We are a small sheet-metal and welding shop that makes packaging machines and sells them through dealers. Their customers wrap mixed pallets where they stand, and want a self-propelled pallet stretch wrapper that drives round the load.

1. It follows the load by itself. Loads start at 600 x 600 mm in plan and stand up to 2.0 m high, pallet included. The film must start within 100 mm of the floor.
2. It takes film 500 mm wide on 76 mm cores, in reels up to 300 mm across and 20 kg. Film pull is set by hand, up to 90 N.
3. It wraps at 70 m/min or more, and 80 loads on a charge at 1.5 minutes of driving each.
4. It runs on 24 V, with drive motors of 500 W in all, and recharges overnight from a 230 V socket.
5. If its front runs into a person on dry concrete, it stops before anything hard reaches them.
6. One person takes it from load to load by hand, and can push it when the battery is flat.
7. Drives and live parts stay shut unless a tool is used. Charging, isolating and pushing need no opening.
8. Parked with a full reel, it fits a bay of 1.8 x 1.4 m. It never stands taller than 2.6 m. Without film it weighs 350 kg at most, and one hook lifts it off a lorry.
9. Dealers repair it with hand tools and standard wearing parts.
10. We expect to sell 400 a year, and parts and labour should stay under €2,600 each.

Our tooling budget is small. Our tumbler takes only short pieces, so the edges of long ones are dressed by hand.

---

**What one lap asks of the cart**

Full, the cart weighs about 330 kg. Rolling takes 330 × 9.81 × 0.02 = 65 N and the film 90 N, so the tyres must push with 155 N for as long as it wraps. Film 500 wide has to travel from near the floor to above 2.0 m, with a 20 kg reel. A shift is 80 × 1.5 min = 2 h of driving.

**Choices that set the layout**

| Question | Taken | Weighed against it | Why that loses |
|---|---|---|---|
| Following the load | sprung feeler wheel on the steering head | distance sensors and a steering motor | the motor, its drive and the sensors take their share of 500 W and €2,600 |
| Traction | one rear transaxle with differential | motor in the steered front wheel | its cables and weight swing with the head that the feeler must turn |
| Film pull | braked roller | brake on the reel alone | at constant torque the pull grows 150 / 46 = 3.3 times as a 300 reel runs down to its core |
| Lift | chain and worm gear | screw | 1.6 m of travel needs a still longer screw with thrust bearings; chain is bought by length |
| Battery | lead-acid, 70 kg | lithium | dearer, and the weight saved is useful ballast |

The reel hangs 310 mm behind the rear axle. The batteries lie 230 mm ahead of it: 70 × 0.23 = 16 kg·m against 20 × 0.31 = 6 kg·m. They stand side by side in a hatch of the deck, which keeps the cart short.

**Steering by touch**

The feeler wheel stands 643 mm to the right of the kingpin and 309 mm ahead, on a tube cranked sideways by 265 mm. With the head straight, the load's face runs about 480 mm from the cart's flank. At a corner the spring turns the head inward until the feeler finds the next face. Stops allow 60° in and 30° out.

The spring gives 0.585 N/mm × 313 mm = 183 N. Of this 0.96 acts level on a 225 mm lever, which makes 40 Nm, or 40 / 0.309 = 129 N against the load. An eye bolt adjusts the lever. The 25 mm kingpin turns in two 6005 bearings.

For moving between loads, the tiller hinges down by 55°, which brings its grips about 210 mm ahead of the bumper. A tension spring lifts it again.

**Driving, and stopping short of a shin**

The transaxle has a 350 W motor and 27:1 gears. It gives 35 Nm on 300 mm wheels, so 35 / 0.15 = 233 N against the 155 N needed, at 2,300 / 27 × 0.942 = 80 m/min. Its spring-applied brake could hold 10 × 27 / 0.15 = 1,800 N, more than the tyres grip. A lever through the rear wall lifts it.

The bumper is foam on a spring-steel hoop. The hoop gives 190 mm, and in the middle, with the head straight, a person's leg meets steel 232 mm behind the foam's face, at the heads of the tiller's screws. A push of 15 mm at most swings a cam that forces a switch open.

At 70 m/min the empty cart carries 310 × 1.167² / 2 = 211 J. With tyres that hold an estimated 1,130 N, 44 mm lost to tripping and the brake's delay, and 3 N/mm from the hoop, 1.13 (x − 44) + 0.0015 x² = 211 gives x = 185 mm. From 80 m/min the same sum gives 225 mm, only 7 short of the steel, so the traction controller is capped at 70.

**Two metres of film from one fixed mast**

The mast is two folded 3 mm halves, 184 × 206 mm, with a rear slot for the slide. Travel is 1,610 mm, so the film runs from 85 to 2,195 mm above the floor. A telescoping mast isn't needed: at the top, the brake knob stands at 2,357 mm.

Carriage and reel weigh an estimated 43 kg, or 425 N, and slider friction adds about 235 N. Against these 660 N, the 150 W worm gearmotor is rated for 750 N at the chain. The worm locks itself, so the lift has no brake. Four acetal sliders are set to their rails from behind, which forgives welding errors.

**Steady pull from a shrinking reel**

The film wraps a rubber-covered 76 mm roller by 185°. At full setting its spring presses with 303 N: 0.32 × 303 × 45 mm = 4.4 Nm, or 115 N at the rubber. Grip sets the limit first. The reel's own drag of 1.6 Nm gives 1.6 / 0.15 = 10.7 N on a full reel, which the wrap multiplies by 9.6 at a friction of 0.7, to 102 N. Towards the core this drag grows to 1.6 / 0.046 = 35 N, so the roller's brake must be eased by 24 N to keep the pull.

**Materials and processes at 400 a year**

| Pieces | Material | Process | What it asks of the shape |
|---|---|---|---|
| Chassis, mast, carriage | S235, mostly 3 to 10 mm | laser, fold, weld, powder coat | straight folds; long edges broken by hand |
| Kingpin, front axle, steering boss | S355 | turned | boss seats bored after welding |
| Tiller, feeler arm | S235 tube | bent | welded sleeves where screws clamp across |
| Bumper strip | spring steel, 1.2 mm | laser, rolled | no sharp fold |
| Hood, pod | ABS | vacuum formed, trimmed | draft and soft corners |
| Bearing cups, base cone | aluminium 6061 | turned, the cone's ribs milled | round seats |
| Sliders, cams, top cone | acetal | milled, routed, turned | thick plain sections |

Only the two covers and the bumper foam need moulds. Transaxle, gearmotor, wheels, chain, bearings, charger, controller and switches are bought.

**Leads and the stop chain**

Only the batteries' own leads cross their hatch; the others keep clear of it, many of them in two looms. The tiller's 5 mm lead passes through the kingpin. Pod leads climb a duct in the mast, and the carriage's hang in an energy chain. Stop button, bumper switches, the safety edge under the carriage and the charger's inhibit contact are normally closed, in series with a latching relay that feeds contactor and brake.

**Building and repairing it**

The welded chassis takes transaxle, wheels, steering head and bumper. The mast is assembled apart with its slide, set on two dowels and held by four M10 bolts. Gearmotor, chain and carriage follow, then pod, boards, batteries and hood, and last tiller and feeler. The chain is joined through a hatch in the mast. The right battery lifts straight out; the left one lies under the lift motor, and must first slide into the right one's place.

The hood is held by four M5 screws. Mains inlet, isolator and brake lever are reached from outside.

**Against the brief**

| Need | Verdict |
|---|---|
| 1. Height | met: film from 85 to 2,195 mm |
| 1. 600 x 600 loads | to be tested: corners pass at an estimated 85 mm; 129 N may shift light loads, and the feeler's hoop must not touch the load |
| 2. Reel | met: 300 mm, 20 kg; a full reel passes the hood's rear screws by only 5 mm |
| 2. 90 N pull | to be tested: 102 N on paper |
| 3. Speed | to be tested on dry floors: the gears give 80 m/min, but the cap of need 5 leaves just the 70 asked, which the controller must keep up under load; missed on damp or dusty ones, which are held to 60, and in turns, which need 5 makes slower |
| 3. 80 loads | met on paper: 27 A × 2 h = 54 of 110 Ah |
| 4. Supply | met: 24 V, 350 + 150 W; 54 Ah / 12 A = 4.5 h plus the final taper |
| 5. Contact | missed on the right, where the feeler's arm stands level with the foam's face; elsewhere to be tested: 185 of 232 mm at 70 m/min, the traction controller's cap, with the head straight. Missed in turns: with the head 60° in, only about 125 mm are left along the front's heading, and the front runs twice as fast as the rear, so the cart must slow down in turns, to a speed that has to be worked out |
| 6. By hand | to be tested: going straight takes 40 / 0.7 = 57 N at the lowered grips against the feeler's spring, and pushing takes 65 N with a full reel, plus the drag of the gears; the brake lever must stay lifted by itself, which the model doesn't show |
| 7. Guards | open: the hood's notch follows the mast (204 − 184) / 2 = 10 mm off, but its screw holes let the hood sit 2 mm aside, and 12 mm can admit a 12 mm finger, so the notch must come 2 mm closer on each side. Charging, isolating and pushing need no opening |
| 8. Bay | open until the feeler's hoop is sized: without it 1,558 x 1,273 mm at the widest head angle, which leaves 127 mm of width; the spring keeps the feeler from swinging out ahead |
| 8. Height | met: 2,357 mm |
| 8. Mass | met by estimate: 310 kg |
| 8. Hook | missed: the cart hangs nose down, since the eye stands behind its centre of gravity; it must move forward over that, on an arm whose load on the mast head has to be worked out. The eye itself has 3,040 N / 264 mm² = 11.5 MPa of mean tension, and the yoke under it needs a proof load |
| 9. Repair | missed in part: bearings, chain, wheels and batteries are standard, but sliders, brake linings and the roller's rubber are our own pieces; would the buyer accept these as a kit that dealers stock? |
| 10. Cost | not shown: parts and labour have to be costed against the €2,600 before release; passive steering, lead-acid batteries, hand-set brake and few moulds serve it |

Three points need more words. Damp or dusty floors need 60 m/min or less, which the controller holds from switch-on until a dry floor is chosen on the panel. Either the buyer accepts 60 there, or the bumper needs a longer stroke. From 60 the bumper's sum needs at least 390 N of grip, or 440 N with a full reel, to stop within 232 mm, which has to be measured on such floors. The bumper doesn't cover the feeler's arm and wheel, which a person at the cart's right edge can meet first. A foam-faced trip hoop on the steering head must run ahead of both and open the stop chain; its reach has to be worked out from the braking distance, and may make the parked cart longer and wider. It must also clear the load when the head points into its face, or it stops the wrap; a trial has to show how much of the wheel it can then cover. And the mast stands behind the axle, so starts are ramped at 0.5 m/s², and the rear wall's foot, 12 mm above the floor, catches the cart if it rears with the carriage raised.

**Not yet safe to meet from the right or in turns**

The model that follows lacks the feeler's hoop, the eye's new place, the closer notch and the lower speed in turns. All four hold up its release; the wearing parts and the 60 m/min wait for the buyer's answer.

design.py (build123d, millimetres) builds the pieces and their assembly, and ends with product, the parts list, where each made piece names the folder of its shop programs. Its other words: bodies: what moves as one, the first standing still; joins: how the copies of a body hold; joints: a tree, each at 0 in the pose drawn; holds_by: the pair that keeps a setting, or hand, or load; stops: copies that meet at the end of a range; couples: gears, screws, belts and cables; rolls: how it runs on the floor; springs: their two ends; cables: drawn only; order: each copy with the way it comes from, and how far; show: about six seconds of the product at work; along: threaded on before the wire is fixed; prop: only held or worked on; carries: the load of its use; yearly: how many are made in a year; spec: the ratings, loads, sizes and flows of such a product; drives: what moves each axis; tools: tool points with their payload. Part 1 of 5:

FILE: design.py
"""Self-propelled pallet stretch wrapper. It drives toward -y; panel and reel are on its left (+x), and the rear axle lies over the origin."""

import functools
import math
from itertools import accumulate, pairwise

from build123d import *


UP, DOWN, LEFT, RIGHT, BACK, AHEAD = (0, 0, 1), (0, 0, -1), (1, 0, 0), (-1, 0, 0), (0, 1, 0), (0, -1, 0)
SIDES = (1, -1)
FLOORED = (Align.CENTER, Align.CENTER, Align.MIN)
BEND_RADIUS = {1.5: 1.5, 2: 2, 3: 3, 4: 4, 5: 5, 6: 8, 8: 10, 10: 12}  # inside, by sheet thickness
CLEAR = {3: 3.4, 4: 4.5, 5: 5.5, 6: 6.6, 8: 9, 10: 11, 12: 13.5, 16: 17.5}  # clearance holes
WELD_PLAY, DOWEL_FIT = 0.2, 0.02
LEAD_IN, CENTRE_D = 0.8, 3
EDGE_BREAK, LARGE_HOLE = 0.3, 18  # brushed onto the cut edges of sheets that a hand meets and that are too long to be tumbled
SEAT_FIT, SHAFT_FIT, BRONZE_FIT, BUSH_FIT = 0.02, 0.01, 0.04, 0.08  # interference: bearings in N7 seats and on k5 shafts, bronze bushes, plastic bushes and plugs

# Chassis
HALF_WIDTH, FRONT, REAR, NOSE_CENTRE = 320, -417, 150, -335
SILL, DECK_TOP, DECK_T, DECK_LIP, WALL_T = 27, 248, 10, 4, 6
DECK_UNDER, WALL_INSIDE = DECK_TOP - DECK_T, FRONT + WALL_T
SKIRT_END, ARCH_R = -112, 156
SKID = 12  # the rear wall ends so far above the floor
HOUSING_X, HOUSING_HALF, HOUSING_TOP, HOUSING_T = (258, 305), 131, 309, 1.5  # the guards over the rear wheels
BAND_T, BAND_H, BAND_GAP = 4, 26, 36
WELL_X, WELL_FRONT = 260, -129
TRAY_HALF, TRAY_T, BAY_REAR, PLATE_T = 200, 10, -61, 6
HATCH_HALF, HATCH_FRONT, GUIDE_Y = 179, -400, -196
RIB_T, RIB_LOW, RIB_KNEE, RIB_FOOT = 8, 206, -448, 130
HOOD_PIN_D, HOOD_PIN_H = 12, 20
HOOD_PINS = [(s * x, y, DECK_TOP) for x, y in ((311, -250), (154, -600)) for s in SIDES]
PORT_D, PORT_BORE = 30, 26
PORTS = {"isolator": (-222, 127), "brake": (-168, 127), "traction": (200, 127), "left bay": (238, -350), "right bay": (-238, -280), "mains": (-238, -330)}  # cable ways through the deck
CLIP_BASE, CLIP_BORE, CLIP_BAND, CLIP_Z, CLIP_SCREW = (30, 16, 4), 18, (5, 1.5), 17, 14  # tie mounts
LOOMS = {  # they hold two looms round the batteries' hatch: x, y and heading
    "rear": [(-55, -45, 0), (50, -45, 0), (155, -45, 0), (238, -115, -90)],
    "right": [(-238, -145, -90), (-238, -230, -90), (-198, -350, -90), (-170, -470, -60), (-70, -542, 0)]}

# Traction
WHEEL_R, WHEEL_W, WHEEL_IN, WHEEL_CORE_R, HUB_L = 150, 64, 266, 120, 52
AXLE_Z = WHEEL_R
DISC_R, DISC_T, DISC_PCD = 140, 5, 150
SHAFT_D, SHAFT_COLLAR_D, SHAFT_ROOT, KEY, KEY_L = 20, 25, 215, 6, 36  # keys to DIN 6885
SEAT, SEAT_X, HANGER_HALF, HANGER_W, HANGER_T = 50, 230, 80, 58, 8  # square seats of the transaxle
SADDLE_T, SADDLE_HALF, SADDLE_W, SADDLE_SCREW_Y, SADDLE_NIP = 5, 65, 40, 50, 0.5  # the nip is left for the screws to draw up
GEARS_X, MOTOR_Y, MOTOR_D, MOTOR_END, BRAKE_END = (20, 110), 88, 100, -130, -184
BRAKE_CASE_D, RELEASE_X, RELEASE_L, RELEASE_WINDOW = 100, -154, 60, (36, 14)  # the lever that lifts the traction brake by hand

# Steering
KING_Y, STEER_IN, STEER_OUT = -622, 60, 30
BOSS_D, BOSS_SPIGOT_D, BOSS_BORE, BOSS_FOOT = 60, 56, 41, 170
KING_D, KING_BODY_D, KING_BORE, KING_SQUARE, KING_FLAT, KING_TOP = 25, 31, 9, 20, 13, 289
KING_RING_H, LEVER_T, LEVER_W, LEVER_L, LEVER_HUB_R = 4, 12, 30, 70, 23
LEVER_Z = DECK_TOP + KING_RING_H
KING_BUSH = (7, 10, 15, 1)  # bore, length, flange and its thickness: one in each mouth keeps the tiller's lead off the steel
STOP_D, STOP_H, STOP_R = 25, 20, 55
# The corner switch is set to the steering angle at which it counts: 27 for loads from 800 x 800 up (the head swings from 23 or less to 31 or more), 34 for smaller ones (30 or less to 37 or more)
CORNER_SET, CORNER_RANGE = 27, (23, 38)
SECTOR_T, SECTOR_R, SECTOR_SPAN, SECTOR_SCREWS = 4, (76, 108), (-10, 43), (64, 74)  # its slotted plate; the screws' angles count as the stops' do
HEAD_W, HEAD_H, HEAD_WALL, HEAD_TOP, HEAD_NOSE, HEAD_MITRE, HEAD_TAIL = 60, 100, 5, 145, -808, 30, -575
HEAD_PLATE_T, HEAD_PLATE_HALF, HEAD_PLATE_HIP, SOCKET_CORNER = 20, 45, (-80, -715), 3
HEAD_PLATE_TOP = HEAD_TOP + HEAD_PLATE_T
CASTER_R, CASTER_W, CASTER_X, CASTER_CORE_R, CASTER_HUB = 100, 50, 110, 72, 44
FRONT_AXLE_D, FRONT_AXLE_HOLE = 20, 25
SLIP_FIT, SEAT_SHORT, HUB_FLOAT = 0.02, 0.5, 0.4  # dead axles: the rings slide on, the end screw clamps them and their spacer, and one outer ring stays off its shoulder

# Tiller
PIVOT_Y, PIVOT_Z, PIVOT_D, TILLER_SWING = -800, 125, 16, 55  # pulled down, the grips are 210 ahead of the bumper
BUSH_D, BUSH_L, BUSH_FLANGE_D, BUSH_FLANGE = 20, 10, 26, 2
FORK_HALF, FORK_T, FORK_FRONT, FORK_SEAM, FORK_REAR, FORK_FOOT, FORK_TOP = 37.5, 5, -862, -812, -730, 175, 338
FORK_NECK, FORK_WAIST = -750, 200  # above its waist the fork is cut back to pass the deck
FORK_TAIL, FORK_TAIL_H = (66, 105), 25  # the tail that stops the lowered tiller under the head plate, from the pivot
TILLER_D, TILLER_WALL, TILLER_FOOT, TILLER_KNEE, TILLER_R, TILLER_BEND, TILLER_RUN = 60, 2, 195, 541, 400, 58, 285
TILLER_Y = FORK_FRONT + FORK_T + TILLER_D / 2
TILLER_BOLTS_Z = (220, 270, 320)
TILLER_SLEEVE_D, ARM_SLEEVE_D = 14, 25  # welded in where a screw clamps across a tube
GRIP_D, GRIP_WALL, GRIP_R, GRIP_HALF, GRIP_SPAN, GRIP_START, GRIP_ROOT = 18, 1.5, 45, 178, 196, 42, 27
TIP_H, TIP_PLUG, TIP_WALL, TIP_SCREW, JOG_D, JOG_X = 10, 22, 8, 12, 12, 13
RETURN_FORK, RETURN_HEAD = (-783, 175), (-635, 188)
STUD_OUT, STUD_HOOK, SPRING_LUG_T = 23, 18, 8  # M8 screws that the spring hooks on: how far head and hook stand off the fork
RETURN_X = FORK_HALF + STUD_HOOK

# Feeler; places along the arm count from the middle of its post. The arm is level, and its crank sets the wheel out to the side and back:
ARM_POST, ARM_Z, ARM_ANGLE, ARM_POST_D, ARM_POST_TOP = (-68, -795), 290, 50, 40, 315
ARM_D, ARM_WALL, ARM_ROOT, ARM_KNEE, ARM_OFFSET, ARM_CRANK, ARM_R, ARM_TIP = 45, 2.5, 44, 220, 265, 50, 100, 562
STUB_NECK_D, STUB_L, ARM_SCREWS = 30, 70, (58, 79, 100)
TIE_POST_AT, TIE_POST_D, TIE_Z, TIE_EYE, TIE_L = 125, 18, 72, 76, 110  # the eye bolt sets the spring's lever, and so the feeler's pressure, through a fifth
SPINDLE_AT, SPINDLE_D, SPINDLE_SEAT_D, SPINDLE_L, SPINDLE_THREAD = 528, 20, 17, 315, 215
FEELER_R, FEELER_W, FEELER_RIM_R, FEELER_HUB, FEELER_Z = 160, 115, 80, 44, -176
FEELER_BEAD, FEELER_RIBS = FEELER_W / 2 - 10, 8
ANCHOR, ANCHOR_ROOT, ANCHOR_LUG_Z, ANCHOR_LUG_T, ANCHOR_HOLE, ANCHOR_R = (-415, -385), (-340, -270), 220, 8, 12, 13

BUMPER_R, BUMPER_T, BUMPER_Z, BUMPER_H, BUMPER_CENTRE, BUMPER_END, BUMPER_EDGE = 330, 62, 70, 104, -768, -458, 8
STRIP_R, STRIP_T, STRIP_H, STRIP_END = BUMPER_R - BUMPER_T, 1.2, 90, -424
STRIP_INSIDE = STRIP_R - STRIP_T
STRIP_SCREWS = [(-439, BUMPER_Z + s * 25) for s in SIDES]
BUMPER_LUG = (8, 45, 80)
TRIP_X, TRIP_Y, TRIP_Z, TRIP_LEAD_Z = 218, -580, 95, 112  # the bumper switches: their plungers, screws and leads
TRIP_BODY, TRIP_HEAD, TRIP_ROLLER, TRIP_PITCH = (30, 16, 58), 16, (12, 4), 20
TRIP_BRACKET_T, TRIP_BRACKET_X, TRIP_BRACKET_H, TRIP_SLOT = 4, (186, 238), 70, 6  # each switch is centred on its cam in slots
CAM_Z, CAM_T, CAM_L, CAM_HALF, CAM_NOSE, CAM_SCREW_Y = 43, 15, 95, 36, 16, 9
CAM_VEE, CAM_DEPTH, CAM_FLANK = TRIP_X - STRIP_INSIDE, 5, 30  # the vee lifts the roller by 4, whichever way the leg swings

# Hood
HOOD_WALL, HOOD_SKIRT, TRIM_PLAY = 3, 12, 0.1
HOOD_SPINE = [(-700, 272), (-640, 334), (-550, 404), (-440, 464), (-300, 507), (-150, 532), (-90, 533), (0, 514), (160, 474)]  # y and height along the middle
HOOD_SHOULDER = [(-700, 258), (-560, 326), (-400, 398), (-330, 428), (-230, 452), (-80, 472), (70, 476), (160, 458)]  # and along the flanks
HOOD_RINGS = [  # half width, nose, length of the bow, tail, share of the height from rim to roof, rise over the roof
    (322, -657, 322, 151, 0, 0), (320, -654, 320, 149, 0.35, 0), (316, -646, 316, 145, 0.76, 0), (311, -636, 311, 141, 1, 0), (272, -626, 295, 112, 1, 0),
    (232, -618, 275, 96, 1, 0), (224, -612, 272, 92, 1, 0), (214, -600, 268, 88, 1, -6), (204, -570, 268, 84, 1, -6), (186, -500, 280, 78, 1, -6),
    (168, -446, 300, 72, 1, -6), (160, -434, 300, 68, 1, -6), (146, -412, 295, 63, 1, 8), (120, -370, 270, 52, 1, 12), (60, -200, 140, 20, 1, 13)]
HOOD_RUN_OUT = [(-700, 1), (-40, 1), (50, 0), (160, 0)]  # y, and how much of the rise is left there
HOOD_CROWN = (15, -60, 15, -15, 537)  # half width, nose, bow, tail, height
NOTCH_HALF, NOTCH_FRONT, NOTCH_R = 102, -30, 30  # it follows the mast 10 off, so that no finger passes
# The hood is a fixed guard, and comes off only with a key: two screws pass through its tail into lugs, and two up through the deck into blocks in its nose
HOOD_SCREW_D, HOOD_HOLE, HOOD_WASHER = 5, 9, (5.5, 18, 2)  # the holes leave 2 each way for forming and warmth; the washers are to DIN 440
HOOD_LUG, HOOD_LUG_AT, HOOD_LUG_SCREW_Z, TAIL_LEAN = (20, 5, 30), (247, 142.8), 18, 1.4
HOOD_BLOCK, HOOD_BLOCK_SCREW_Y, HOOD_BLOCK_ANGLE = (50, 28, 15), 18, 55  # the angle counts about the nose's centre, from straight ahead
NOSE_INSIDE_R, NOSE_LEAN = 316.3, 2.5  # the wall's inner face at the blocks

# Mast
MAST_HALF, MAST_FRONT, MAST_REAR, MAST_TOP, MAST_T, MAST_R = 92, -20, 186, 2176, 3, 17
MAST_Y = (MAST_FRONT + MAST_REAR) / 2
SEAM_X, SEAM_GAP, SEAM_STRIP_W = -38, 4, 30
FOOT_T, FOOT_HALF, FOOT_FRONT, FOOT_REAR = 10, 135, -30, 138
MAST_FOOT = DECK_TOP + FOOT_T
MAST_BOLTS = [(s * 116, y) for y in (0, 118) for s in SIDES]
MAST_DOWELS, DOWEL_D, DOWEL_L = [(s * 116, 59) for s in SIDES], 8, 24
DOOR_X, DOOR_Z, DOOR_T, DOOR_LAP = (2, 66), (302, 492), 2, (6, 24)  # the opening through which chain, anchor and drive sprocket are reached
DOOR_SCREWS = [(x, z + s * 13) for z, s in zip(DOOR_Z, (-1, 1)) for x in (12, 56)]
SLOT_HALF, RAIL_IN, RAIL_W, RAIL_T, RAIL_TOP = 45, 25, 40, 8, 2160
RAIL_Y = MAST_REAR - MAST_T - RAIL_T / 2
CAP_T, YOKE_T, YOKE_W, YOKE_FOOT, YOKE_SCREWS_Z = 6, 8, 64, 2104, (2118, 2144)
CAP_UNDER = MAST_TOP - CAP_T
EYE_AT, EYE_D, EYE_HOLE, EYE_H, EYE_T = (10, 95), 46, 24, 41, 12  # 50 MPa under the cart's weight
BEACON_AT, BEACON_D, BEACON_H, BEACON_FOOT, BEACON_SCREWS = (46, 143), 70, 76, 20, 40
BUFFER_Y, BUFFER_D, BUFFER_H = 171, 25, 10
MAST_PORT, POD_PORT, CONDUIT_D, CONDUIT_WALL, CONDUIT_END = (35, 305), (80, 1264), 25, 2, 2  # cable ways
DUCT_Y, DUCT_L, DUCT_FEET = 95, 720, (500, 1260)  # two sheets keep the fixed leads from the slide

# Lift, all of it
LIFT = 1610  # the film's upper edge reaches 2,200
PITCH, TEETH, ROLLER_D, CHAIN_INNER, CHAIN_OUTER, LINK_H, TOOTH_W = 12.7, 18, 8.51, 7.75, 14.5, 11.8, 7.2  # chain 08B-1, ISO 606
PITCH_R = PITCH / math.sin(math.pi / TEETH) / 2
CHAIN_X, CHAIN_Y, DRIVE_Z, RUN_LINKS = 45, 80, 335, 137
IDLER_Z = DRIVE_Z + RUN_LINKS * PITCH
LIFT_SHAFT_D, SPROCKET_L, PILOT_D, LIFT_KEY_L = 18, 28, 86, 20
PAD_T, PAD_W, PAD_SPAN, FLANGE_T = 8, 116, (-55, 100), 8
PAD_SCREWS = [(s * 45, z) for z in (-42, 88) for s in SIDES]
WORM_OFFSET, WORM_X, LIFT_MOTOR_D, LIFT_MOTOR_L = 40, 42, 77, 210
IDLER_W, IDLER_BORE, IDLER_RING_D = 18, 16, 24
ANGLE_LEGS, ANGLE_T, ANGLE_L, ANGLE_TOP, ADJUSTER_PITCH = (50, 100), 8, 60, 2144, 36  # the idler can be drawn up by 15, more than taking out two links gives
JACK_PITCH, JACK_L = 26, 30  # two set screws jack the idler's bracket against the adjusters, and lock it
GUARD_T, GUARD_Y, GUARD_SLIT = 1.5, 135, 10  # the chain anchor runs in the slit
SLIDE_Y, SLIDE_T, SLIDE_X = 195, 8, (-90, 58)
SLIDE_FOOT, SLIDE_TOP = MAST_FOOT + BUFFER_H, CAP_UNDER - BUFFER_H - LIFT
SLIDER_X, SLIDER_DEPTH, SLIDER_H, SLIDER_PLAY, SLIDER_SCREW_X, SLIDER_SCREW_PITCH = (3, 41), 31, 50, 0.4, 13, 26
SLIDER_FLARE, SLIDER_HOLE, SLIDER_PLATE, SLIDER_WINDOW = (1.5, 8), 10, (20, 6, 46), 54  # each slider is set to its rail through 2 each way, from behind
SLIDERS_Z = (SLIDE_FOOT + SLIDER_H / 2, SLIDE_TOP - SLIDER_H / 2)
LUG_Z, LUG_H, LUG_T, LUG_X, LUG_FRONT = DRIVE_Z + 6 * PITCH, 64, 6, 14, 142
FLAG_T, FLAG_X, FLAG_Y, FLAG_END, FLAG_H = 4, 2, 146, -85, 30
SENSOR_L, SENSOR_W, SENSOR_T, SENSOR_GAP, SENSOR_HOLES = 40, 26, 12, 2, (28, 16)
LEAD_PORT, LEAD_PORT_D = (0, 465), 16
CARRIER_D, CARRIER_END, CARRIER_REACH, CARRIER_SCREW_Z = 10, (28, 16, 30), 21, 8  # the energy chain of the carriage's leads, and its end brackets
CARRIER_X, CARRIER_Y, CARRIER_Z = -14, FLAG_Y - CARRIER_REACH, 1200

# Carriage
CAR_X, CAR_HALF, CAR_T, CAR_FLANGE, CAR_REAR = -16, 108, 4, 230, 388
CAR_Y = SLIDE_Y + SLIDE_T
SOLE_Z, SOLE_T, SOLE_LOBE_R, TOP_Z, TOP_T, TOP_FLANGE = 48, 8, 45, 613, 6, 560
SOLE_TOP, TOP_TOP = SOLE_Z + SOLE_T, TOP_Z + TOP_T
EDGE_W, EDGE_H = 14, 25  # the safety edge under the sole
CAR_SCREWS = [(CAR_X + s * 56, z) for z in (345, 475) for s in SIDES]
TOP_SCREWS = [(CAR_X + s * 60, 576) for s in SIDES]
TOP_PORT = (-92, 248)
COVER_T, COVER_HALF, COVER_FOOT, COVER_SCREW_X = 1.5, 110, 617, 38
COVER_SPAN = (CAR_Y - 2, CAR_REAR + 3)
ROLLER_Y, ROLLER_OD, ROLLER_FACE, CORE_D, CORE_WALL = 285, 76, 524, 60, 3  # the rubber runs 12 past each edge of the film
CUP_D, CUP_H, CUP_PILOT_D, CUP_PILOT, CUP_BORE, CUP_PCD = 76, 14, 46, 3, 41, 62
JOURNAL_D, JOURNAL_COLLAR_D, JOURNAL_COLLAR, JOURNAL_FLANGE, JOURNAL_PLUG, JOURNAL_FIT = 25, 30, 2, 7, 24, 0.06
CORE_FOOT, CORE_TOP = SOLE_TOP + CUP_H + JOURNAL_COLLAR + JOURNAL_FLANGE, TOP_Z - CUP_H - JOURNAL_COLLAR - JOURNAL_FLANGE
IDLERS, TUBE_D, TUBE_WALL, PIN_D, PIN_H = [(CAR_X + x, 368) for x in (88, -14)], 25, 2, 12, 12  # the exit idler stands behind the roller, which the film wraps by 185 degrees
BRAKE_Z, BRAKE_D, BRAKE_T, LINING_BORE, LINING_T, SHOE_T = TOP_TOP + 2, 108, 8, 72, 3, 5
FLATS_D, FLATS_AF = 20, 17  # the double flat that turns the brake wheel
SHOE_TOP = BRAKE_Z + BRAKE_T + LINING_T + SHOE_T
BRIDGE_IN, BRIDGE_T, BRIDGE_W, BRIDGE_FOOT, BRIDGE_SCREW_X, BRIDGE_UNDER = 58, 6, 40, 100, 87, 682
BRIDGE_TOP = BRIDGE_UNDER + BRIDGE_T
BRAKE_SPRING_L, BRAKE_TRAVEL, BRAKE_PITCH, BRAKE_COLLAR_D, BRAKE_SPIGOT_D, BRAKE_SCREW_L = 34, 7, 1.75, 30, 20, 50
BRAKE_COLLAR = BRIDGE_UNDER - BRAKE_TRAVEL - SHOE_TOP - BRAKE_SPRING_L
PHOTOCELL_AT, PHOTOCELL_D = (358, 655), 18
REEL_AT, REEL_D, REEL_H, REEL_Z = (250, 310), 196, 500, 85
REEL_CORE, REEL_CORE_D, REEL_CORE_END = 76.2, 92, 5  # 3 inch film core, which stands out of the film at both ends
POST_D, POST_H, REEL_STUB_D, REEL_SHOULDER, CONE_D, CONE_FLANGE_D, CONE_FLANGE, CONE_H, CONE_FLOOR = 25, 402, 26, 16, 75.6, 100, 8, 60, 20
CONE_RIBS, CONE_RIB_D, CONE_RIB_TOP, CONE_RIB_LEAD, CONE_RIB_ANGLE, CONE_RIB_ROOT = 4, 79, 38, 14, 7.5, 8  # the ribs bite 1.4 into the core, and tie the reel to its drag
POST_FOOT = SOLE_TOP + REEL_SHOULDER + 12
DRAG_T, DRAG_SPRING, DRAG_PIN_D, DRAG_PIN_L, DRAG_PIN_R = 3, (27, 35), 6, 22, 27  # 110 N on the lining hold the reel back with 1.6 Nm
DRAG_Z = SOLE_TOP + REEL_SHOULDER - LINING_T - DRAG_T

# Control pod; its face slopes, and places on it count across (u) and up (v) from the middle of its upper edge
POD_TOP, POD_FOOT, POD_HALF, POD_CHIN, POD_DEPTH, POD_SLOPE, POD_WALL = 1499, 976, 84, 105, 20, 7, 2.5
POD_RINGS = [(0, 5, 0, 0), (0.4, 0, 2, 14), (1, 10, 4.5, 42), (1, 0, 6, 60), (1, 0, 14, 74), (1, 0, 18, 80)]  # share of the depth, drop below that, inset at the sides and at the chin
POD_SCREWS = [(s * 56, v) for v in (-30, -287) for s in SIDES]
WEDGE_T, WEDGE_HALF, WEDGE_SPAN, WEDGE_WINDOW, CLINCH_HOLE = 2, 68, (-298, -20), (98, 244), 5.4
DISPLAYS, DISPLAY_W, DISPLAY_H = [(0, -68), (0, -131)], 25, 19
KEYS, KEY_CAP_D = [(s * 38, v) for v in (-102, -147) for s in SIDES] + [(u, -197) for u in (-28, 0, 28)], 12
DIAL, DIAL_D, DIAL_HOLE = (0, -252), 44, 10
BUTTONS, LAMP, STOP, BUTTON_D, BUTTON_HOLE = [(s * 42, -321) for s in SIDES], (0, -321), (0, -372), 22, 22.5  # IEC 60947-5-1 mounting holes
FOIL_T, FOIL_W, FOIL_SPAN = 0.5, 100, (-300, -36)
BOARD_T, KEYPAD_SIZE, KEYPAD_V, KEYPAD_GAP, KEYPAD_HOLE = 1.6, (94, 232), -159, 8, 3.2
KEYPAD_SCREWS = [(s * 22, v) for v in (-50, -168, -268) for s in SIDES]
KEYPAD_SOCKETS = {"link": (("XH", 4), (-22, -232)), "buttons": (("XH", 6), (22, -232))}  # series, poles and place

# Supply, all of it
BATTERY, BATTERY_X, TERMINAL_Y, TERMINAL_H, BATTERY_GRIP = (173, 330, 240), 89.5, 132, 14, (90, 18, 14)
CHOCK, CHOCK_BOLTS = (200, 16, 30), [(s * 69, 59) for s in SIDES]
BATTERY_Y, BATTERY_TOP = WALL_INSIDE + CHOCK[1] + BATTERY[1] / 2, SILL + TRAY_T + BATTERY[2]
STRAP_T, STRAP_W, STRAP_IN, STRAP_HALF, STRAP_SCREW_X = 4, 40, 176.5, 224, 210
FOAM_L, FOAM_T, FOAM_SQUEEZED, FOAM_Z = 300, 6, 4, 150  # strips over and behind the batteries take up their tolerance, and a third parts them
CHARGER_AT, CHARGER, CHARGER_SCREWS = (0, -468), (180, 100, 60), [(s * 100, t * 30) for s in SIDES for t in SIDES]
FUSE_AT, SMALL_FUSE_AT, LIFT_FUSE_AT, CONTACTOR_AT, FIXING_PITCH = (-275, -365), (-275, -277), (-205, -125), (-275, -190), 70
CONTROLLER_AT, CONTROLLER, CONTROLLER_PITCH = (265, -235), (70, 150, 38), 136
BASE_SCREWS = [(x, y + s * pitch / 2) for (x, y), pitch in [*((at, FIXING_PITCH) for at in (FUSE_AT, SMALL_FUSE_AT, LIFT_FUSE_AT, CONTACTOR_AT)), (CONTROLLER_AT, CONTROLLER_PITCH)] for s in SIDES]
ISOLATOR_AT, EARTH_AT, INLET_AT = (-222, 100), (-310, 150), (-260, 150)  # in the rear wall; on the right flank
INLET_SIZE, INLET_MOUTH, INLET_SCREWS = (27, 19.5), (24, 16), 40  # to IEC 60320 C14
POWER_AT, POWER_SIZE, POWER_GAP, POWER_HOLE, POWER_PIN_HOLE = (-197, 30), (112, 160), 25, 4.3, 1.7
POWER_SCREWS = [(s * 51, t * 75) for s in SIDES for t in SIDES]
TERMINALS = {"supply": (0, -68), "lift": (34, -68)}
POWER_SOCKETS = {  # series, poles and place; two are alike only where their pins are: the chain's three contacts, and the four sensors
    "coil": (("XH", 2), (-46, 6)), "right bumper": (("XH", 3), (-46, 34)), "left bumper": (("XH", 3), (-46, 48)), "edge": (("XH", 3), (-46, -8)),
    "pod": (("XH", 4), (-8, 73)), "stop": (("XH", 5), (-42, -24)), "drive": (("XH", 6), (-41, -58)),
    "logic": (("VH", 2), (-46, 20)), "brake": (("VH", 3), (-46, 62)), "charger": (("VH", 4), (-31, 33)),
    "beacon": (("PH", 2), (-30, 73)), "photocell": (("PH", 3), (14, 73)), "top limit": (("PH", 3), (32, 73)), "bottom limit": (("PH", 3), (45, 55)), "corner": (("PH", 3), (45, 37)),
    "tiller": (("PH", 4), (45, 19))}
SOCKET_PITCH, SOCKET_H, POLES = 2.5, 10, {2: "Two", 3: "Three", 4: "Four", 5: "Five", 6: "Six"}
SERIES = {  # JST headers: pitch, length over the outer pins, depth, height with the plug
    "XH": (SOCKET_PITCH, 5, 5.8, SOCKET_H), "VH": (3.96, 3.9, 8.5, 16.5), "PH": (2, 3.9, 4.5, 8)}
TERMINAL_BLOCK, TERMINAL_PITCH = (10.2, 11.2, 18), 5.08

# Standard parts
CAP_HEADS = {4: (7, 3), 5: (8.5, 4), 6: (10, 5), 8: (13, 6), 10: (16, 8)}  # ISO 4762: head, key
BUTTON_HEADS = {3: (5.7, 1.65, 2), 4: (7.6, 2.2, 2.5), 5: (9.5, 2.75, 3), 6: (10.5, 3.3, 4), 8: (14, 4.4, 5), 10: (17.5, 5.5, 6)}  # ISO 7380: head, height, key
SUNK_HEAD = 2.24  # ISO 10642, times the thread
HEXAGONS = {5: (8, 3.5, 4.7), 8: (13, 5.3, 6.8), 10: (16, 6.4, 8.4), 12: (18, 7.5, 10.8), 16: (24, 10, 14.8), 20: (30, 12.5, 18)}  # ISO 4017 and 4032: flats, head, nut
WASHERS = {6: (6.4, 12, 1.6), 8: (8.4, 16, 1.6), 10: (10.5, 20, 2), 12: (13, 24, 2.5), 16: (17, 30, 3), 20: (21, 37, 3)}  # ISO 7089
WIDE_WASHER, END_WASHER, SLIDER_WASHER = (8.4, 24, 2), (8.4, 23, 4), (6.4, 17, 3)  # ISO 7093, DIN 6340, DIN 7349
RING_CORNER = 0.3
BEARINGS = {608: (8, 22, 7), 6004: (20, 42, 12), 6005: (25, 47, 12), 6203: (17, 40, 12), 6204: (20, 47, 14)}
SPRINGS = {  # wire, outside, active coils, free length
    "steering": (3.2, 35, 55, 242), "tiller": (3.5, 22, 31, 149), "brake": (3.2, 27, 3.8, 42)}


def sin(degrees):
    return math.sin(math.radians(degrees))


def cos(degrees):
    return math.cos(math.radians(degrees))


def pose(at, axis):
    """A place whose z points along axis."""
    return Plane(origin=at, z_dir=axis).location


def spots(axis, *points):
    """Places for holes and bosses along axis."""
    return Locations(*[pose(p, axis) for p in points])


def block(x, y, z):
    """A box between two values on each axis."""
    return Solid.make_box(*(abs(b - a) for a, b in (x, y, z)), Plane((min(x), min(y), min(z))))


def rod(d, start, end):
    """A cylinder from one point to another."""
    way = Vector(end) - Vector(start)
    return Solid.make_cylinder(d / 2, way.length, Plane(start, z_dir=way))


def outline(*points):
    """Half the section of a round piece, as radius and height."""
    return Face(Wire.make_polygon([(r, 0, z) for r, z in points]))


def folded(corners, t, radius=None):
    """The section of a folded sheet: one face runs through corners, and the metal lies to its left."""
    radius, corners = radius or BEND_RADIUS[t], [Vector(*c) for c in corners]
    lefts = [Vector(a.Y - b.Y, b.X - a.X).normalized() for a, b in pairwise(corners)]
    across = [lefts[0], *((p + q) / (1 + p.dot(q)) for p, q in pairwise(lefts)), lefts[-1]]
    backs = [c + way * t for c, way in zip(corners, across)]
    face = Face(Wire.make_polygon(corners + backs[::-1]))
    for corner, back, (p, q) in zip(corners[1:], backs[1:], pairwise(lefts)):
        outer, inner = (corner, back) if p.cross(q).Z > 0 else (back, corner)
        for point, r in ((outer, radius + t), (inner, radius)):
            face = face.fillet_2d(r, [face.vertices().sort_by_distance(point)[0]])
    return face


def break_edges(sheet, t, size):
    """Chamfers the outline, the windows and the large holes of the sheet that is being built, on both faces; a size of 0 leaves them as they are cut."""
    if size:
        normals = {}
        for face in sheet.faces():
            for edge in face.edges():
                normals.setdefault(edge, []).append(face.normal_at(edge @ 0.5))
        square = [edge for edge, sides in normals.items() if abs(sides[0].dot(sides[-1])) < 0.01 and abs(edge.length - t) > 0.01]
        chamfer([edge for edge in square if not edge.is_closed or 2 * edge.radius > LARGE_HOLE], size)


def bearing_seat(number):
    """The diameter and depth of the bore that takes a bearing."""
    return BEARINGS[number][1] - SEAT_FIT, BEARINGS[number][2]


def rims(part, *rings):
    """The circular edges of a round piece at these diameters and heights."""
    return [e for e in part.edges().filter_by(GeomType.CIRCLE) if any(abs(2 * e.radius - d) + abs(e.arc_center.Z - z) < 0.01 for d, z in rings)]


def eased(points, closed=False):
    """The same line with its corners cut."""
    cut = [a + (b - a) * f for a, b in pairwise(points + points[:closed]) for f in (0.25, 0.75)]
    return cut if closed else [points[0], *cut, points[-1]]


def between(table, at):
    """The value at a place in a table of places and values."""
    (a, low), (b, high) = next((pair for pair in pairwise(table) if at <= pair[1][0]), table[-2:])
    return low + (high - low) * ((at - a) / (b - a))


def skin(rings, steps, wall=0):
    """A smooth solid lofted in even steps past rings of points, of which the first and the last are flat. With wall: the room inside it, open below."""
    columns = [eased(eased(eased(list(column)))) for column in zip(*rings)]
    climb = [0, *accumulate(sum((c[i + 1] - c[i]).length for c in columns) for i in range(len(columns[0]) - 1))]
    rings = [[between(list(zip(climb, column)), climb[-1] * i / steps) for column in columns] for i in range(steps + 1)]
    count = len(columns)
    base, crown = ((r[count // 3] - r[0]).cross(r[2 * count // 3] - r[0]).normalized() for r in (rings[0], rings[steps]))

    def inward(i, k):
        way = (rings[min(i + 1, steps)][k] - rings[max(i - 1, 0)][k]).cross(rings[i][(k + 1) % count] - rings[i][k - 1]).normalized()
        return -crown if i == steps else way - base * (way.dot(base) + 0.2) if i == 0 else way

    def half(ring, start):
        before, *points, after = (ring[k % count] for k in range(start - 1, start + count // 2 + 2))
        return Edge.make_spline(points, [(points[1] - before) / 2, (after - points[-2]) / 2], parameters=list(range(len(points))), scale=False)

    moved = [[p + inward(i, k) * wall for k, p in enumerate(ring)] for i, ring in enumerate(rings)]
    return Solid.make_loft([Wire([half(ring, 0), half(ring, count // 2)]) for ring in moved])


def on_circle(d, count=3, start=90):
    """Points evenly round a circle."""
    return [(d / 2 * cos(start + 360 * k / count), d / 2 * sin(start + 360 * k / count)) for k in range(count)]


def about_kingpin(radius, angle):
    """A point on the deck, so many degrees to the left of straight back from the kingpin."""
    return (radius * sin(angle), KING_Y + radius * cos(angle), DECK_TOP)


# Frames and places that follow from the sizes
STOP_LEAD = math.degrees(math.asin((LEVER_W + STOP_D) / 2 / STOP_R))
STEERING_STOPS = [about_kingpin(STOP_R, STEER_IN + STOP_LEAD), about_kingpin(STOP_R, -STEER_OUT - STOP_LEAD)]
LEVER_EDGE = math.degrees(math.asin(LEVER_W / 2 / LEVER_L))
SECTOR = Pos(0, KING_Y, DECK_TOP) * Rot(0, 0, 90 - CORNER_SET - LEVER_EDGE)
SECTOR_SLOT_R, SECTOR_SENSOR = sum(SECTOR_R) / 2, Pos(LEVER_L + SENSOR_GAP, 0, SECTOR_T)
SECTOR_CLAMPS = [about_kingpin(SECTOR_SLOT_R, angle)[:2] for angle in SECTOR_SCREWS]
CORNER_SENSOR = SECTOR * SECTOR_SENSOR
CLIPS = {name: [Pos(x, y, DECK_TOP) * Rot(0, 0, heading) for x, y, heading in loom] for name, loom in LOOMS.items()}
CLIP_SCREWS = [tuple((clip * Pos(CLIP_SCREW)).position)[:2] for loom in CLIPS.values() for clip in loom]
LIMIT_SENSORS = [Plane((MAST_T - MAST_HALF, FLAG_Y - SENSOR_GAP, z), x_dir=AHEAD, z_dir=LEFT).location for z in (LUG_Z, LUG_Z + LIFT)]
SENSOR_SCREWS = [Pos(SENSOR_HOLES[0], s * SENSOR_HOLES[1] / 2) for s in SIDES]
WHEELS = [Plane((s * WHEEL_IN, 0, AXLE_Z), x_dir=BACK, z_dir=(s, 0, 0)).location for s in SIDES]
CASTERS = [pose((s * CASTER_X, KING_Y, CASTER_R), (s, 0, 0)) for s in SIDES]
TILLER_WAY = Vector(0, sin(TILLER_BEND), cos(TILLER_BEND))
TILLER_ELBOW = Vector(0, TILLER_Y + TILLER_R * (1 - cos(TILLER_BEND)), TILLER_KNEE + TILLER_R * sin(TILLER_BEND))
TILLER_TIP = Plane(TILLER_ELBOW + TILLER_WAY * TILLER_RUN, x_dir=LEFT, z_dir=TILLER_WAY).location
GRIPS = [Plane(TILLER_ELBOW + TILLER_WAY * (GRIP_START + GRIP_SPAN / 2), x_dir=(s, 0, 0), z_dir=Vector(LEFT).cross(TILLER_WAY)).location for s in SIDES]
ARM = Pos(*ARM_POST, ARM_Z) * Rot(0, 0, -90 - ARM_ANGLE)
FEELER = ARM * Pos(SPINDLE_AT, -ARM_OFFSET, FEELER_Z)
BUMPER_PORTS = [(s * TRIP_X, WALL_INSIDE, TRIP_LEAD_Z) for s in SIDES]
TRIP_FACE, TRIP_ROLLER_Z = TRIP_Y - TRIP_BODY[1] / 2, CAM_Z + CAM_T / 2 - CAM_DEPTH + TRIP_ROLLER[0] / 2 / cos(CAM_FLANK)
TRIP_HOLES = [(s * TRIP_PITCH / 2, -TRIP_BODY[1] / 2, TRIP_Z - TRIP_ROLLER_Z) for s in SIDES]
INLET = Plane((-HALF_WIDTH, *INLET_AT), x_dir=BACK, z_dir=RIGHT).location
EARTH = Plane((WALL_T - HALF_WIDTH, *EARTH_AT), x_dir=BACK, z_dir=LEFT).location
DRIVE = Plane((CHAIN_X, CHAIN_Y, DRIVE_Z), x_dir=BACK, z_dir=LEFT).location
IDLER = Pos(0, 0, IDLER_Z - DRIVE_Z) * DRIVE
ADJUSTERS = [(CHAIN_X, CHAIN_Y + s * ADJUSTER_PITCH / 2) for s in SIDES]
JACKS = [(CHAIN_X + s * JACK_PITCH / 2, CHAIN_Y) for s in SIDES]
CARRIER_ENDS = [Pos(MAST_T - MAST_HALF, CARRIER_Y, CARRIER_Z), Pos(CARRIER_X, FLAG_Y, LUG_Z) * Rot(0, 0, -90)]
CARRIER_SCREWS = [pose((0, 0, s * CARRIER_SCREW_Z), RIGHT) for s in SIDES]
SLIDER_SCREWS = [(s * SLIDER_SCREW_X, z + t * SLIDER_SCREW_PITCH / 2) for z in SLIDERS_Z for s in SIDES for t in SIDES]
ROLLER = Pos(CAR_X, ROLLER_Y)
DRAG_PIN = (REEL_AT[0] - DRAG_PIN_R, REEL_AT[1])
CUP_SCREWS = [(CAR_X + x, ROLLER_Y + y) for x, y in on_circle(CUP_PCD, 4, 45)]
BRIDGE_SCREWS = [(CAR_X + s * BRIDGE_SCREW_X, ROLLER_Y) for s in SIDES]
POD = Plane((MAST_HALF, MAST_Y, POD_TOP), x_dir=BACK, z_dir=LEFT).location
POD_FACE = Pos(0, 0, POD_DEPTH) * Rot(-POD_SLOPE, 0, 0)
PANEL = POD * POD_FACE
KEYPAD_Z = -POD_WALL - KEYPAD_GAP
POWER = Pos(*POWER_AT, DECK_TOP + POWER_GAP)
HOOD_LUGS = [Pos(s * HOOD_LUG_AT[0], HOOD_LUG_AT[1], DECK_TOP) * Rot(TAIL_LEAN, 0, 0) for s in SIDES]
HOOD_BLOCKS = [Pos(0, NOSE_CENTRE, DECK_TOP) * Rot(0, 0, s * HOOD_BLOCK_ANGLE) * Pos(0, -NOSE_INSIDE_R) for s in SIDES]
TAIL_CLAMPS = [lug * pose((0, HOOD_LUG[1] + HOOD_WALL, HOOD_LUG_SCREW_Z), BACK) for lug in HOOD_LUGS]
NOSE_CLAMPS = [place * pose((0, HOOD_BLOCK_SCREW_Y, -DECK_T), DOWN) for place in HOOD_BLOCKS]


# ---- Chassis: one weldment ----

def make_deck(edge=EDGE_BREAK):
    half, front = HALF_WIDTH + DECK_LIP, FRONT - DECK_LIP
    with BuildPart() as deck:
        with BuildSketch(Plane.XY.offset(DECK_UNDER)) as plan:
            with Locations((0, front)):
                Rectangle(2 * half, WELL_FRONT - front, align=(Align.CENTER, Align.MIN))
                fillet(plan.vertices().group_by(Axis.Y)[0], DECK_LIP + WALL_T + BEND_RADIUS[WALL_T])
                fillet(plan.vertices().group_by(Axis.Y)[-1], DECK_LIP)
                Rectangle(2 * WELL_X, REAR + DECK_LIP - front, align=(Align.CENTER, Align.MIN))
                Rectangle(2 * MAST_HALF, MAST_REAR - front, align=(Align.CENTER, Align.MIN))
            with BuildLine():
                reach = math.sqrt(half**2 - (front - NOSE_CENTRE) ** 2)
                ThreePointArc((-reach, front), (0, NOSE_CENTRE - half), (reach, front))
                Polyline((reach, front), (reach, NOSE_CENTRE), (-reach, NOSE_CENTRE), (-reach, front))
            make_face()
            with Locations((0, (HATCH_FRONT + BAY_REAR) / 2)):
                RectangleRounded(2 * HATCH_HALF, BAY_REAR - HATCH_FRONT, 6, mode=Mode.SUBTRACT)
        extrude(amount=DECK_T)
        with Locations((0, KING_Y)):
            Hole((BOSS_SPIGOT_D + WELD_PLAY) / 2, DECK_TOP)
        with Locations(*PORTS.values()):
            Hole(PORT_D / 2, DECK_TOP)
        with Locations(*MAST_DOWELS):
            Hole((DOWEL_D - DOWEL_FIT) / 2, DECK_TOP)
        with Locations(*NOSE_CLAMPS):
            Hole(HOOD_HOLE / 2, DECK_T)
        tapped = {10: MAST_BOLTS, 8: [p[:2] for p in STEERING_STOPS] + [(s * STRAP_SCREW_X, BATTERY_Y) for s in SIDES],
                  5: [(CHARGER_AT[0] + x, CHARGER_AT[1] + y) for x, y in CHARGER_SCREWS] + BASE_SCREWS + SECTOR_CLAMPS + CLIP_SCREWS,
                  4: [(POWER_AT[0] + x, POWER_AT[1] + y) for x, y in POWER_SCREWS]}
        for d, points in tapped.items():
            with Locations(*points):
                Hole(d / 2, DECK_TOP)
        break_edges(deck.part, DECK_T, edge)
    return deck.part


def make_skirt(edge=EDGE_BREAK):
    with BuildPart() as skirt:
        section = folded([(-HALF_WIDTH, SKIRT_END), (-HALF_WIDTH, FRONT), (HALF_WIDTH, FRONT), (HALF_WIDTH, SKIRT_END)], WALL_T)
        extrude(Pos(0, 0, SILL) * section, DECK_UNDER - SILL, dir=UP)
        with spots(LEFT, (0, 0, AXLE_Z)):
            Hole(ARCH_R)
        with spots(BACK, *BUMPER_PORTS):
            Hole(LEAD_PORT_D / 2)
        with BuildSketch(Plane(INLET)):
            RectangleRounded(INLET_SIZE[0] + 0.6, INLET_SIZE[1] + 0.6, 3)
            with GridLocations(INLET_SCREWS, 0, 2, 1):
                Circle(3 / 2)
        extrude(amount=-WALL_T, mode=Mode.SUBTRACT)
        with Locations(EARTH):
            Hole(5 / 2, WALL_T)
        with spots(BACK, *[(x, FRONT, z) for x, z in CHOCK_BOLTS]):
            Hole(CLEAR[8] / 2)
        break_edges(skirt.part, WALL_T, edge)
    return skirt.part


def make_battery_tray(edge=EDGE_BREAK):
    with BuildPart() as tray:
        section = folded([(-TRAY_HALF, DECK_UNDER), (-TRAY_HALF, SILL), (TRAY_HALF, SILL), (TRAY_HALF, DECK_UNDER)], TRAY_T)
        extrude(Plane.XZ.offset(-WALL_INSIDE) * section, BAY_REAR - WALL_INSIDE, dir=BACK)
        with Locations(*[(s * BATTERY_X, BATTERY_Y, SILL) for s in SIDES]):
            Hole(10)  # drains
        break_edges(tray.part, TRAY_T, edge)
    return tray.part


def make_bulkhead(edge=EDGE_BREAK):
    with BuildPart() as bulkhead:
        Box(2 * TRAY_HALF, PLATE_T, DECK_UNDER - SILL, align=(Align.CENTER, Align.MIN, Align.MIN))
        break_edges(bulkhead.part, PLATE_T, edge)
    return bulkhead.part


def make_guide_plate():  # it braces the skirt and shuts the side bay off from the wheel
    with BuildPart() as plate:
        Box(HALF_WIDTH - WALL_T - TRAY_HALF, PLATE_T, DECK_UNDER - SILL, align=(Align.MIN, Align.CENTER, Align.MIN))
    return plate.part


def make_rear_wall(edge=EDGE_BREAK):  # its foot is the skid that catches the cart if it rears by 5 degrees
    with BuildPart() as wall:
        with BuildSketch(Plane.XZ) as face:
            with Locations((0, SKID)):
                Rectangle(2 * WELL_X, DECK_UNDER - SKID, align=(Align.CENTER, Align.MIN))
            fillet(face.vertices().group_by(Axis.Y)[0], 20)
            with Locations(ISOLATOR_AT):
                Circle(BUTTON_HOLE / 2, mode=Mode.SUBTRACT)
            with Locations((RELEASE_X, AXLE_Z)):
                SlotOverall(*RELEASE_WINDOW, mode=Mode.SUBTRACT)
        extrude(amount=PLATE_T)
        break_edges(wall.part, PLATE_T, edge)
    return wall.part

def make_wheel_guard():  # it keeps the tyre's spray from the electrics
    (inner, outer), half, top, corner = HOUSING_X, HOUSING_HALF, HOUSING_TOP - DECK_TOP, HOUSING_T + BEND_RADIUS[HOUSING_T]
    with BuildPart() as guard:
        extrude(folded([(outer, half), (inner, half), (inner, -half), (outer, -half)], HOUSING_T), top - corner, dir=UP)
        extrude(Plane.XZ * folded([(outer, top), (inner, top), (inner, 0)], HOUSING_T), half - corner, both=True)
    return guard.part


def make_bumper_lug():
    with BuildPart() as lug:
        Box(*BUMPER_LUG, align=(Align.MAX, Align.MAX, Align.CENTER))
        with spots(LEFT, *[(0, y - FRONT, z - BUMPER_Z) for y, z in STRIP_SCREWS]):
            Hole(8 / 2)
    return lug.part


def make_trip_bracket():
    inner, outer = TRIP_BRACKET_X
    front = TRIP_FACE - TRIP_BRACKET_T
    with BuildPart() as bracket:
        extrude(folded([(inner, FRONT), (inner, front), (outer, front)], TRIP_BRACKET_T), TRIP_BRACKET_H / 2, both=True)
        with BuildSketch(Plane.XZ.offset(-TRIP_FACE)):
            with Locations(*[(TRIP_X + x, 0) for x, *_ in TRIP_HOLES]):
                SlotCenterToCenter(TRIP_SLOT, CLEAR[4])
        extrude(amount=TRIP_BRACKET_T, mode=Mode.SUBTRACT)
    return bracket.part


def make_axle_hanger():
    height = DECK_UNDER - AXLE_Z - SEAT / 2
    with BuildPart() as hanger:
        extrude(Plane.YZ * folded([(-HANGER_HALF, height), (-HANGER_HALF, 0), (HANGER_HALF, 0), (HANGER_HALF, height)], HANGER_T), HANGER_W / 2, both=True)
        with GridLocations(0, 2 * SADDLE_SCREW_Y, 1, 2):
            Hole(8 / 2)
    return hanger.part


def make_saddle():
    half, lip = SEAT / 2 + 0.4, -SADDLE_NIP
    with BuildPart() as saddle:
        extrude(Plane.YZ * folded([(SADDLE_HALF, lip), (half, lip), (half, -SEAT), (-half, -SEAT), (-half, lip), (-SADDLE_HALF, lip)], SADDLE_T), SADDLE_W / 2, both=True)
        with GridLocations(0, 2 * SADDLE_SCREW_Y, 1, 2):
            Hole(CLEAR[8] / 2)
    return saddle.part


def make_steering_boss():
    seat, depth = bearing_seat(6005)
    height = DECK_TOP - BOSS_FOOT
    with BuildPart() as boss:
        Cylinder(BOSS_D / 2, height - DECK_T, align=FLOORED)
        Cylinder(BOSS_SPIGOT_D / 2, height, align=FLOORED)
        Hole(BOSS_BORE / 2)
        with Locations((0, 0, 0), (0, 0, height)):
            Hole(seat / 2, depth)
        chamfer(rims(boss, (seat, 0), (seat, height), (BOSS_D, 0), (BOSS_SPIGOT_D, height)), LEAD_IN)
    return boss.part


def make_nose_rib():
    nose = KING_Y + BOSS_D / 2
    with BuildPart() as rib:
        with BuildSketch(Plane.YZ):
            Polygon((nose, DECK_UNDER), (nose, RIB_LOW), (RIB_KNEE, RIB_LOW), (FRONT - RIB_T, RIB_FOOT), (FRONT, RIB_FOOT), (FRONT, DECK_UNDER), align=None)
        extrude(amount=RIB_T / 2, both=True)
    return rib.part


def make_nose_band():
    start = math.degrees(math.asin((NOSE_CENTRE - FRONT) / (HALF_WIDTH - BAND_T)))
    end = math.degrees(math.acos(BAND_GAP / HALF_WIDTH))
    with BuildPart() as band:
        with BuildSketch(Plane.XZ.rotated((0, 0, -end))):
            with Locations((HALF_WIDTH - BAND_T / 2, 0)):
                Rectangle(BAND_T, BAND_H)
        revolve(axis=Axis.Z, revolution_arc=end - start)
    return band.part


def make_anchor_lug():
    (x, y), (front, rear) = ANCHOR, ANCHOR_ROOT
    with BuildPart() as lug:
        with BuildSketch() as plan:
            Polygon((-HALF_WIDTH, front), (-HALF_WIDTH, rear), (x - ANCHOR_R, y + ANCHOR_R), (x - ANCHOR_R, y - 2 * ANCHOR_R + 4), align=None)
            fillet(plan.vertices().group_by(Axis.X)[0], 8)
            with Locations(ANCHOR):
                Circle(ANCHOR_HOLE / 2, mode=Mode.SUBTRACT)
        extrude(amount=ANCHOR_LUG_T)
    return lug.part


def make_hood_pin():
    with BuildPart() as pin:
        Cylinder(HOOD_PIN_D / 2, HOOD_PIN_H, align=FLOORED)
    return pin.part


def make_hood_lug():  # it is welded on in a jig, leaning with the hood's tail
    with BuildPart() as lug:
        with BuildSketch(Plane.XZ) as face:
            Rectangle(HOOD_LUG[0], HOOD_LUG[2], align=(Align.CENTER, Align.MIN))
            fillet(face.vertices().group_by(Axis.Y)[-1], 5)
            with Locations((0, HOOD_LUG_SCREW_Z)):
                Circle(HOOD_SCREW_D / 2, mode=Mode.SUBTRACT)
        extrude(amount=HOOD_LUG[1], dir=BACK)
    return lug.part


def make_battery_chock():
    with BuildPart() as chock:
        Box(*CHOCK, align=(Align.CENTER, Align.MIN, Align.CENTER))
        with spots(BACK, *[(x, 0, 0) for x, _ in CHOCK_BOLTS]):
            Hole(8 / 2)
    return chock.part


def make_battery_strap():
    rise = BATTERY_TOP + FOAM_SQUEEZED - DECK_TOP
    with BuildPart() as strap:
        extrude(Plane.XZ * folded([(-STRAP_HALF, 0), (-STRAP_IN, 0), (-STRAP_IN, rise), (STRAP_IN, rise), (STRAP_IN, 0), (STRAP_HALF, 0)], STRAP_T), STRAP_W / 2, both=True)
        with GridLocations(2 * STRAP_SCREW_X, 0, 2, 1):
            Hole(CLEAR[8] / 2)
    return strap.part


def make_wheel_disc():
    with BuildPart() as disc:
        Cylinder(DISC_R, DISC_T, align=FLOORED)
        with Locations(*[(x, y, DISC_T) for x, y in on_circle(DISC_PCD)]):
            CounterSinkHole(CLEAR[5] / 2, 5 * SUNK_HEAD / 2, counter_sink_angle=90)
    return disc.part


# ---- Hood ----

def hood_roof(x, y):
    """The height of the hood's roof."""
    spine = between(HOOD_SPINE, y)
    return spine + (between(HOOD_SHOULDER, y) - spine) * abs(x / HALF_WIDTH) ** 5


def hood_plan(half, nose, bow, tail):
    """A level outline of the hood: an oval nose, straight flanks and a square tail."""
    corner, waist = min(40, half / 2), nose + bow
    side = [(half * sin(a), waist - bow * cos(a)) for a in range(0, 91, 15)]
    side += [(half, waist + (tail - corner - waist) * f) for f in (0.17, 0.36, 0.56, 0.75, 0.9, 1)]
    side += [(half - 0.15 * corner, tail - 0.15 * corner), *(((half - corner) * f, tail) for f in (1, 0.75, 0.4, 0))]
    return eased([Vector(x, y) for x, y in [(-x, y) for x, y in side[:0:-1]] + side[:-1]], closed=True)


@functools.cache
def hood_body(wall=0):
    foot = DECK_TOP - HOOD_SKIRT
    rings = [[Vector(p.X, p.Y, foot + share * (hood_roof(p.X, p.Y) - foot) + rise * between(HOOD_RUN_OUT, p.Y)) for p in hood_plan(*plan)] for *plan, share, rise in HOOD_RINGS]
    return skin(rings + [[Vector(p.X, p.Y, HOOD_CROWN[4]) for p in hood_plan(*HOOD_CROWN[:4])]], 64, wall)


def make_hood():
    with BuildPart() as hood:
        add(hood_body())
        add(hood_body(HOOD_WALL), mode=Mode.SUBTRACT)
        split(bisect_by=Plane.XY.offset(DECK_TOP))
        with BuildSketch():  # the notch round the mast
            with Locations((0, NOTCH_FRONT)):
                RectangleRounded(2 * NOTCH_HALF, REAR - NOTCH_FRONT + 2 * NOTCH_R, NOTCH_R, align=(Align.CENTER, Align.MIN))
        extrude(amount=2 * DECK_TOP + 100, mode=Mode.SUBTRACT)
        with spots(LEFT, (0, 0, AXLE_Z)):  # wheel arches
            Hole(ARCH_R)
        with Locations(*[Pos(0, 0, -TRIM_PLAY) * clamp for clamp in TAIL_CLAMPS]):
            Hole(HOOD_HOLE / 2, 2 * HOOD_WALL)
    return hood.part


def make_hood_block():  # its face follows the nose's wall, and is bonded to it with methacrylate adhesive, flush with the rim
    height = HOOD_BLOCK[2]
    with BuildPart() as pad:
        Box(*HOOD_BLOCK, align=(Align.CENTER, Align.MIN, Align.MIN))
        with Locations((0, NOSE_INSIDE_R)):
            Cone(NOSE_INSIDE_R, NOSE_INSIDE_R - height * math.tan(math.radians(NOSE_LEAN)), height, align=FLOORED, mode=Mode.INTERSECT)
        with Locations((0, HOOD_BLOCK_SCREW_Y)):
            Hole(HOOD_SCREW_D / 2)
    return pad.part


# ---- Bumper ----

def hoop(inner, t, end):
    """The plan of a U round the bumper's centre, whose legs reach back to y = end."""
    with BuildSketch() as plan:
        Circle(inner + t)
        Circle(inner, mode=Mode.SUBTRACT)
        split(bisect_by=Plane.XZ)
        with GridLocations(2 * inner + t, 0, 2, 1):
            Rectangle(t, end - BUMPER_CENTRE, align=(Align.CENTER, Align.MIN))
    return plan.sketch


def make_bumper_strip(edge=EDGE_BREAK):  # hard strip, which yields to 3 N a mm and springs back
    with BuildPart() as strip:
        extrude(hoop(STRIP_INSIDE, STRIP_T, STRIP_END), STRIP_H / 2, both=True)
        for d, points in ((8, STRIP_SCREWS), (5, [(TRIP_Y + s * CAM_SCREW_Y, CAM_Z) for s in SIDES])):
            with spots(LEFT, *[(0, y - BUMPER_CENTRE, z - BUMPER_Z) for y, z in points]):
                Hole(CLEAR[d] / 2)
        break_edges(strip.part, STRIP_T, edge)
    return strip.part


def make_bumper_pad():
    inner, high = STRIP_R, BUMPER_H / 2
    with BuildPart() as pad:
        with BuildSketch(Plane.XZ) as section:
            Polygon((inner, -high), (BUMPER_R - 1, -high), (BUMPER_R, 0), (BUMPER_R - 1, high), (inner, high), align=None)  # a degree of draft outside
            fillet([v for v in section.vertices() if abs(v.Y) > 1], BUMPER_EDGE)
        revolve(section.sketch, Axis((0, 0, 0), DOWN), 180)
        extrude(section.sketch, BUMPER_END - BUMPER_CENTRE, dir=BACK)
        extrude(section.sketch.mirror(Plane.YZ), BUMPER_END - BUMPER_CENTRE, dir=BACK)
    return pad.part


def tap_hole(d, depth, at=(0, 0, 0), into=UP):
    """A blind tapped hole: the thread, and the core hole with its point below it."""
    core = (d - {4: 0.7, 5: 0.8, 6: 1, 8: 1.2, 10: 1.5}[d]) / 2
    floor = depth + d / 2
    return pose(at, into) * Solid.revolve(outline((0, 0), (d / 2, 0), (d / 2, depth), (core, depth), (core, floor), (0, floor + 0.6 * core)), 360, Axis.Z)


def make_trip_cam():  # it fans out inward from the strip, so that the roller stays on it over the hoop's whole travel
    half = CAM_DEPTH * cos(CAM_FLANK) / sin(CAM_FLANK)
    with BuildPart() as cam:
        with BuildSketch() as plan:
            side = [(0, CAM_NOSE), (CAM_NOSE - CAM_HALF, CAM_HALF), (-CAM_L, CAM_HALF)]
            Polygon(*side, *[(x, -y) for x, y in side[::-1]], align=None)
            fillet(plan.vertices().group_by(Axis.X)[0], 10)
        extrude(amount=CAM_T / 2, both=True)
        with BuildSketch(Plane.XZ):
            Polygon((CAM_VEE - half, CAM_T / 2), (CAM_VEE, CAM_T / 2 - CAM_DEPTH), (CAM_VEE + half, CAM_T / 2), align=None)
        extrude(amount=CAM_HALF, both=True, mode=Mode.SUBTRACT)
        for s in SIDES:
            add(tap_hole(5, 17, (0, s * CAM_SCREW_Y, 0), RIGHT), mode=Mode.SUBTRACT)
    return cam.part


# ---- Steering head: one weldment ----

def make_head_tube():
    with BuildPart() as tube:
        with BuildSketch(Plane.XZ.offset(-HEAD_TAIL)):
            with Locations((0, HEAD_TOP - HEAD_H / 2)):
                RectangleRounded(HEAD_W, HEAD_H, 1.6 * HEAD_WALL)
                RectangleRounded(HEAD_W - 2 * HEAD_WALL, HEAD_H - 2 * HEAD_WALL, 0.6 * HEAD_WALL, mode=Mode.SUBTRACT)
        extrude(amount=HEAD_TAIL - HEAD_NOSE + HEAD_H)
        split(bisect_by=Plane((0, HEAD_NOSE, HEAD_TOP - HEAD_H / 2), z_dir=(0, cos(HEAD_MITRE), sin(HEAD_MITRE))))
        with spots(LEFT, (0, PIVOT_Y, PIVOT_Z)):
            Hole(BUSH_D / 2)
        with spots(LEFT, (0, KING_Y, CASTER_R)):
            Hole(FRONT_AXLE_HOLE / 2)
        with Locations((0, KING_Y, HEAD_TOP)):  # for the tiller's lead
            Hole(LEAD_PORT_D / 2, 2 * HEAD_WALL)
    return tube.part


def kingpin_socket():
    """The hole that takes the kingpin's foot, and clocks it by its flat."""
    with BuildSketch() as hole:
        Circle(KING_BODY_D / 2 + WELD_PLAY)
        split(bisect_by=Plane.YZ.offset(KING_FLAT + WELD_PLAY / 2), keep=Keep.BOTTOM)
        fillet(hole.vertices().group_by(Axis.X)[-1], SOCKET_CORNER + 0.2)
    return hole.sketch


def make_head_plate():
    x, y = ARM_POST
    reach, cheek = ARM_POST_D / 2 + 10, -FORK_HALF - 3
    with BuildPart() as plate:
        with BuildSketch() as plan:
            Polygon((HEAD_PLATE_HALF, FORK_REAR), (HEAD_PLATE_HALF, HEAD_TAIL - 5), (-HEAD_PLATE_HALF, HEAD_TAIL - 5), (HEAD_PLATE_HIP[0], KING_Y - 40), HEAD_PLATE_HIP, (x - reach, y + 45), (x - reach, y - reach),
                    (cheek, y - reach), (cheek, FORK_REAR), align=None)
            fillet(plan.vertices(), 3)
            with Locations((0, KING_Y)):
                add(kingpin_socket(), mode=Mode.SUBTRACT)
        extrude(amount=HEAD_PLATE_T)
    return plate.part
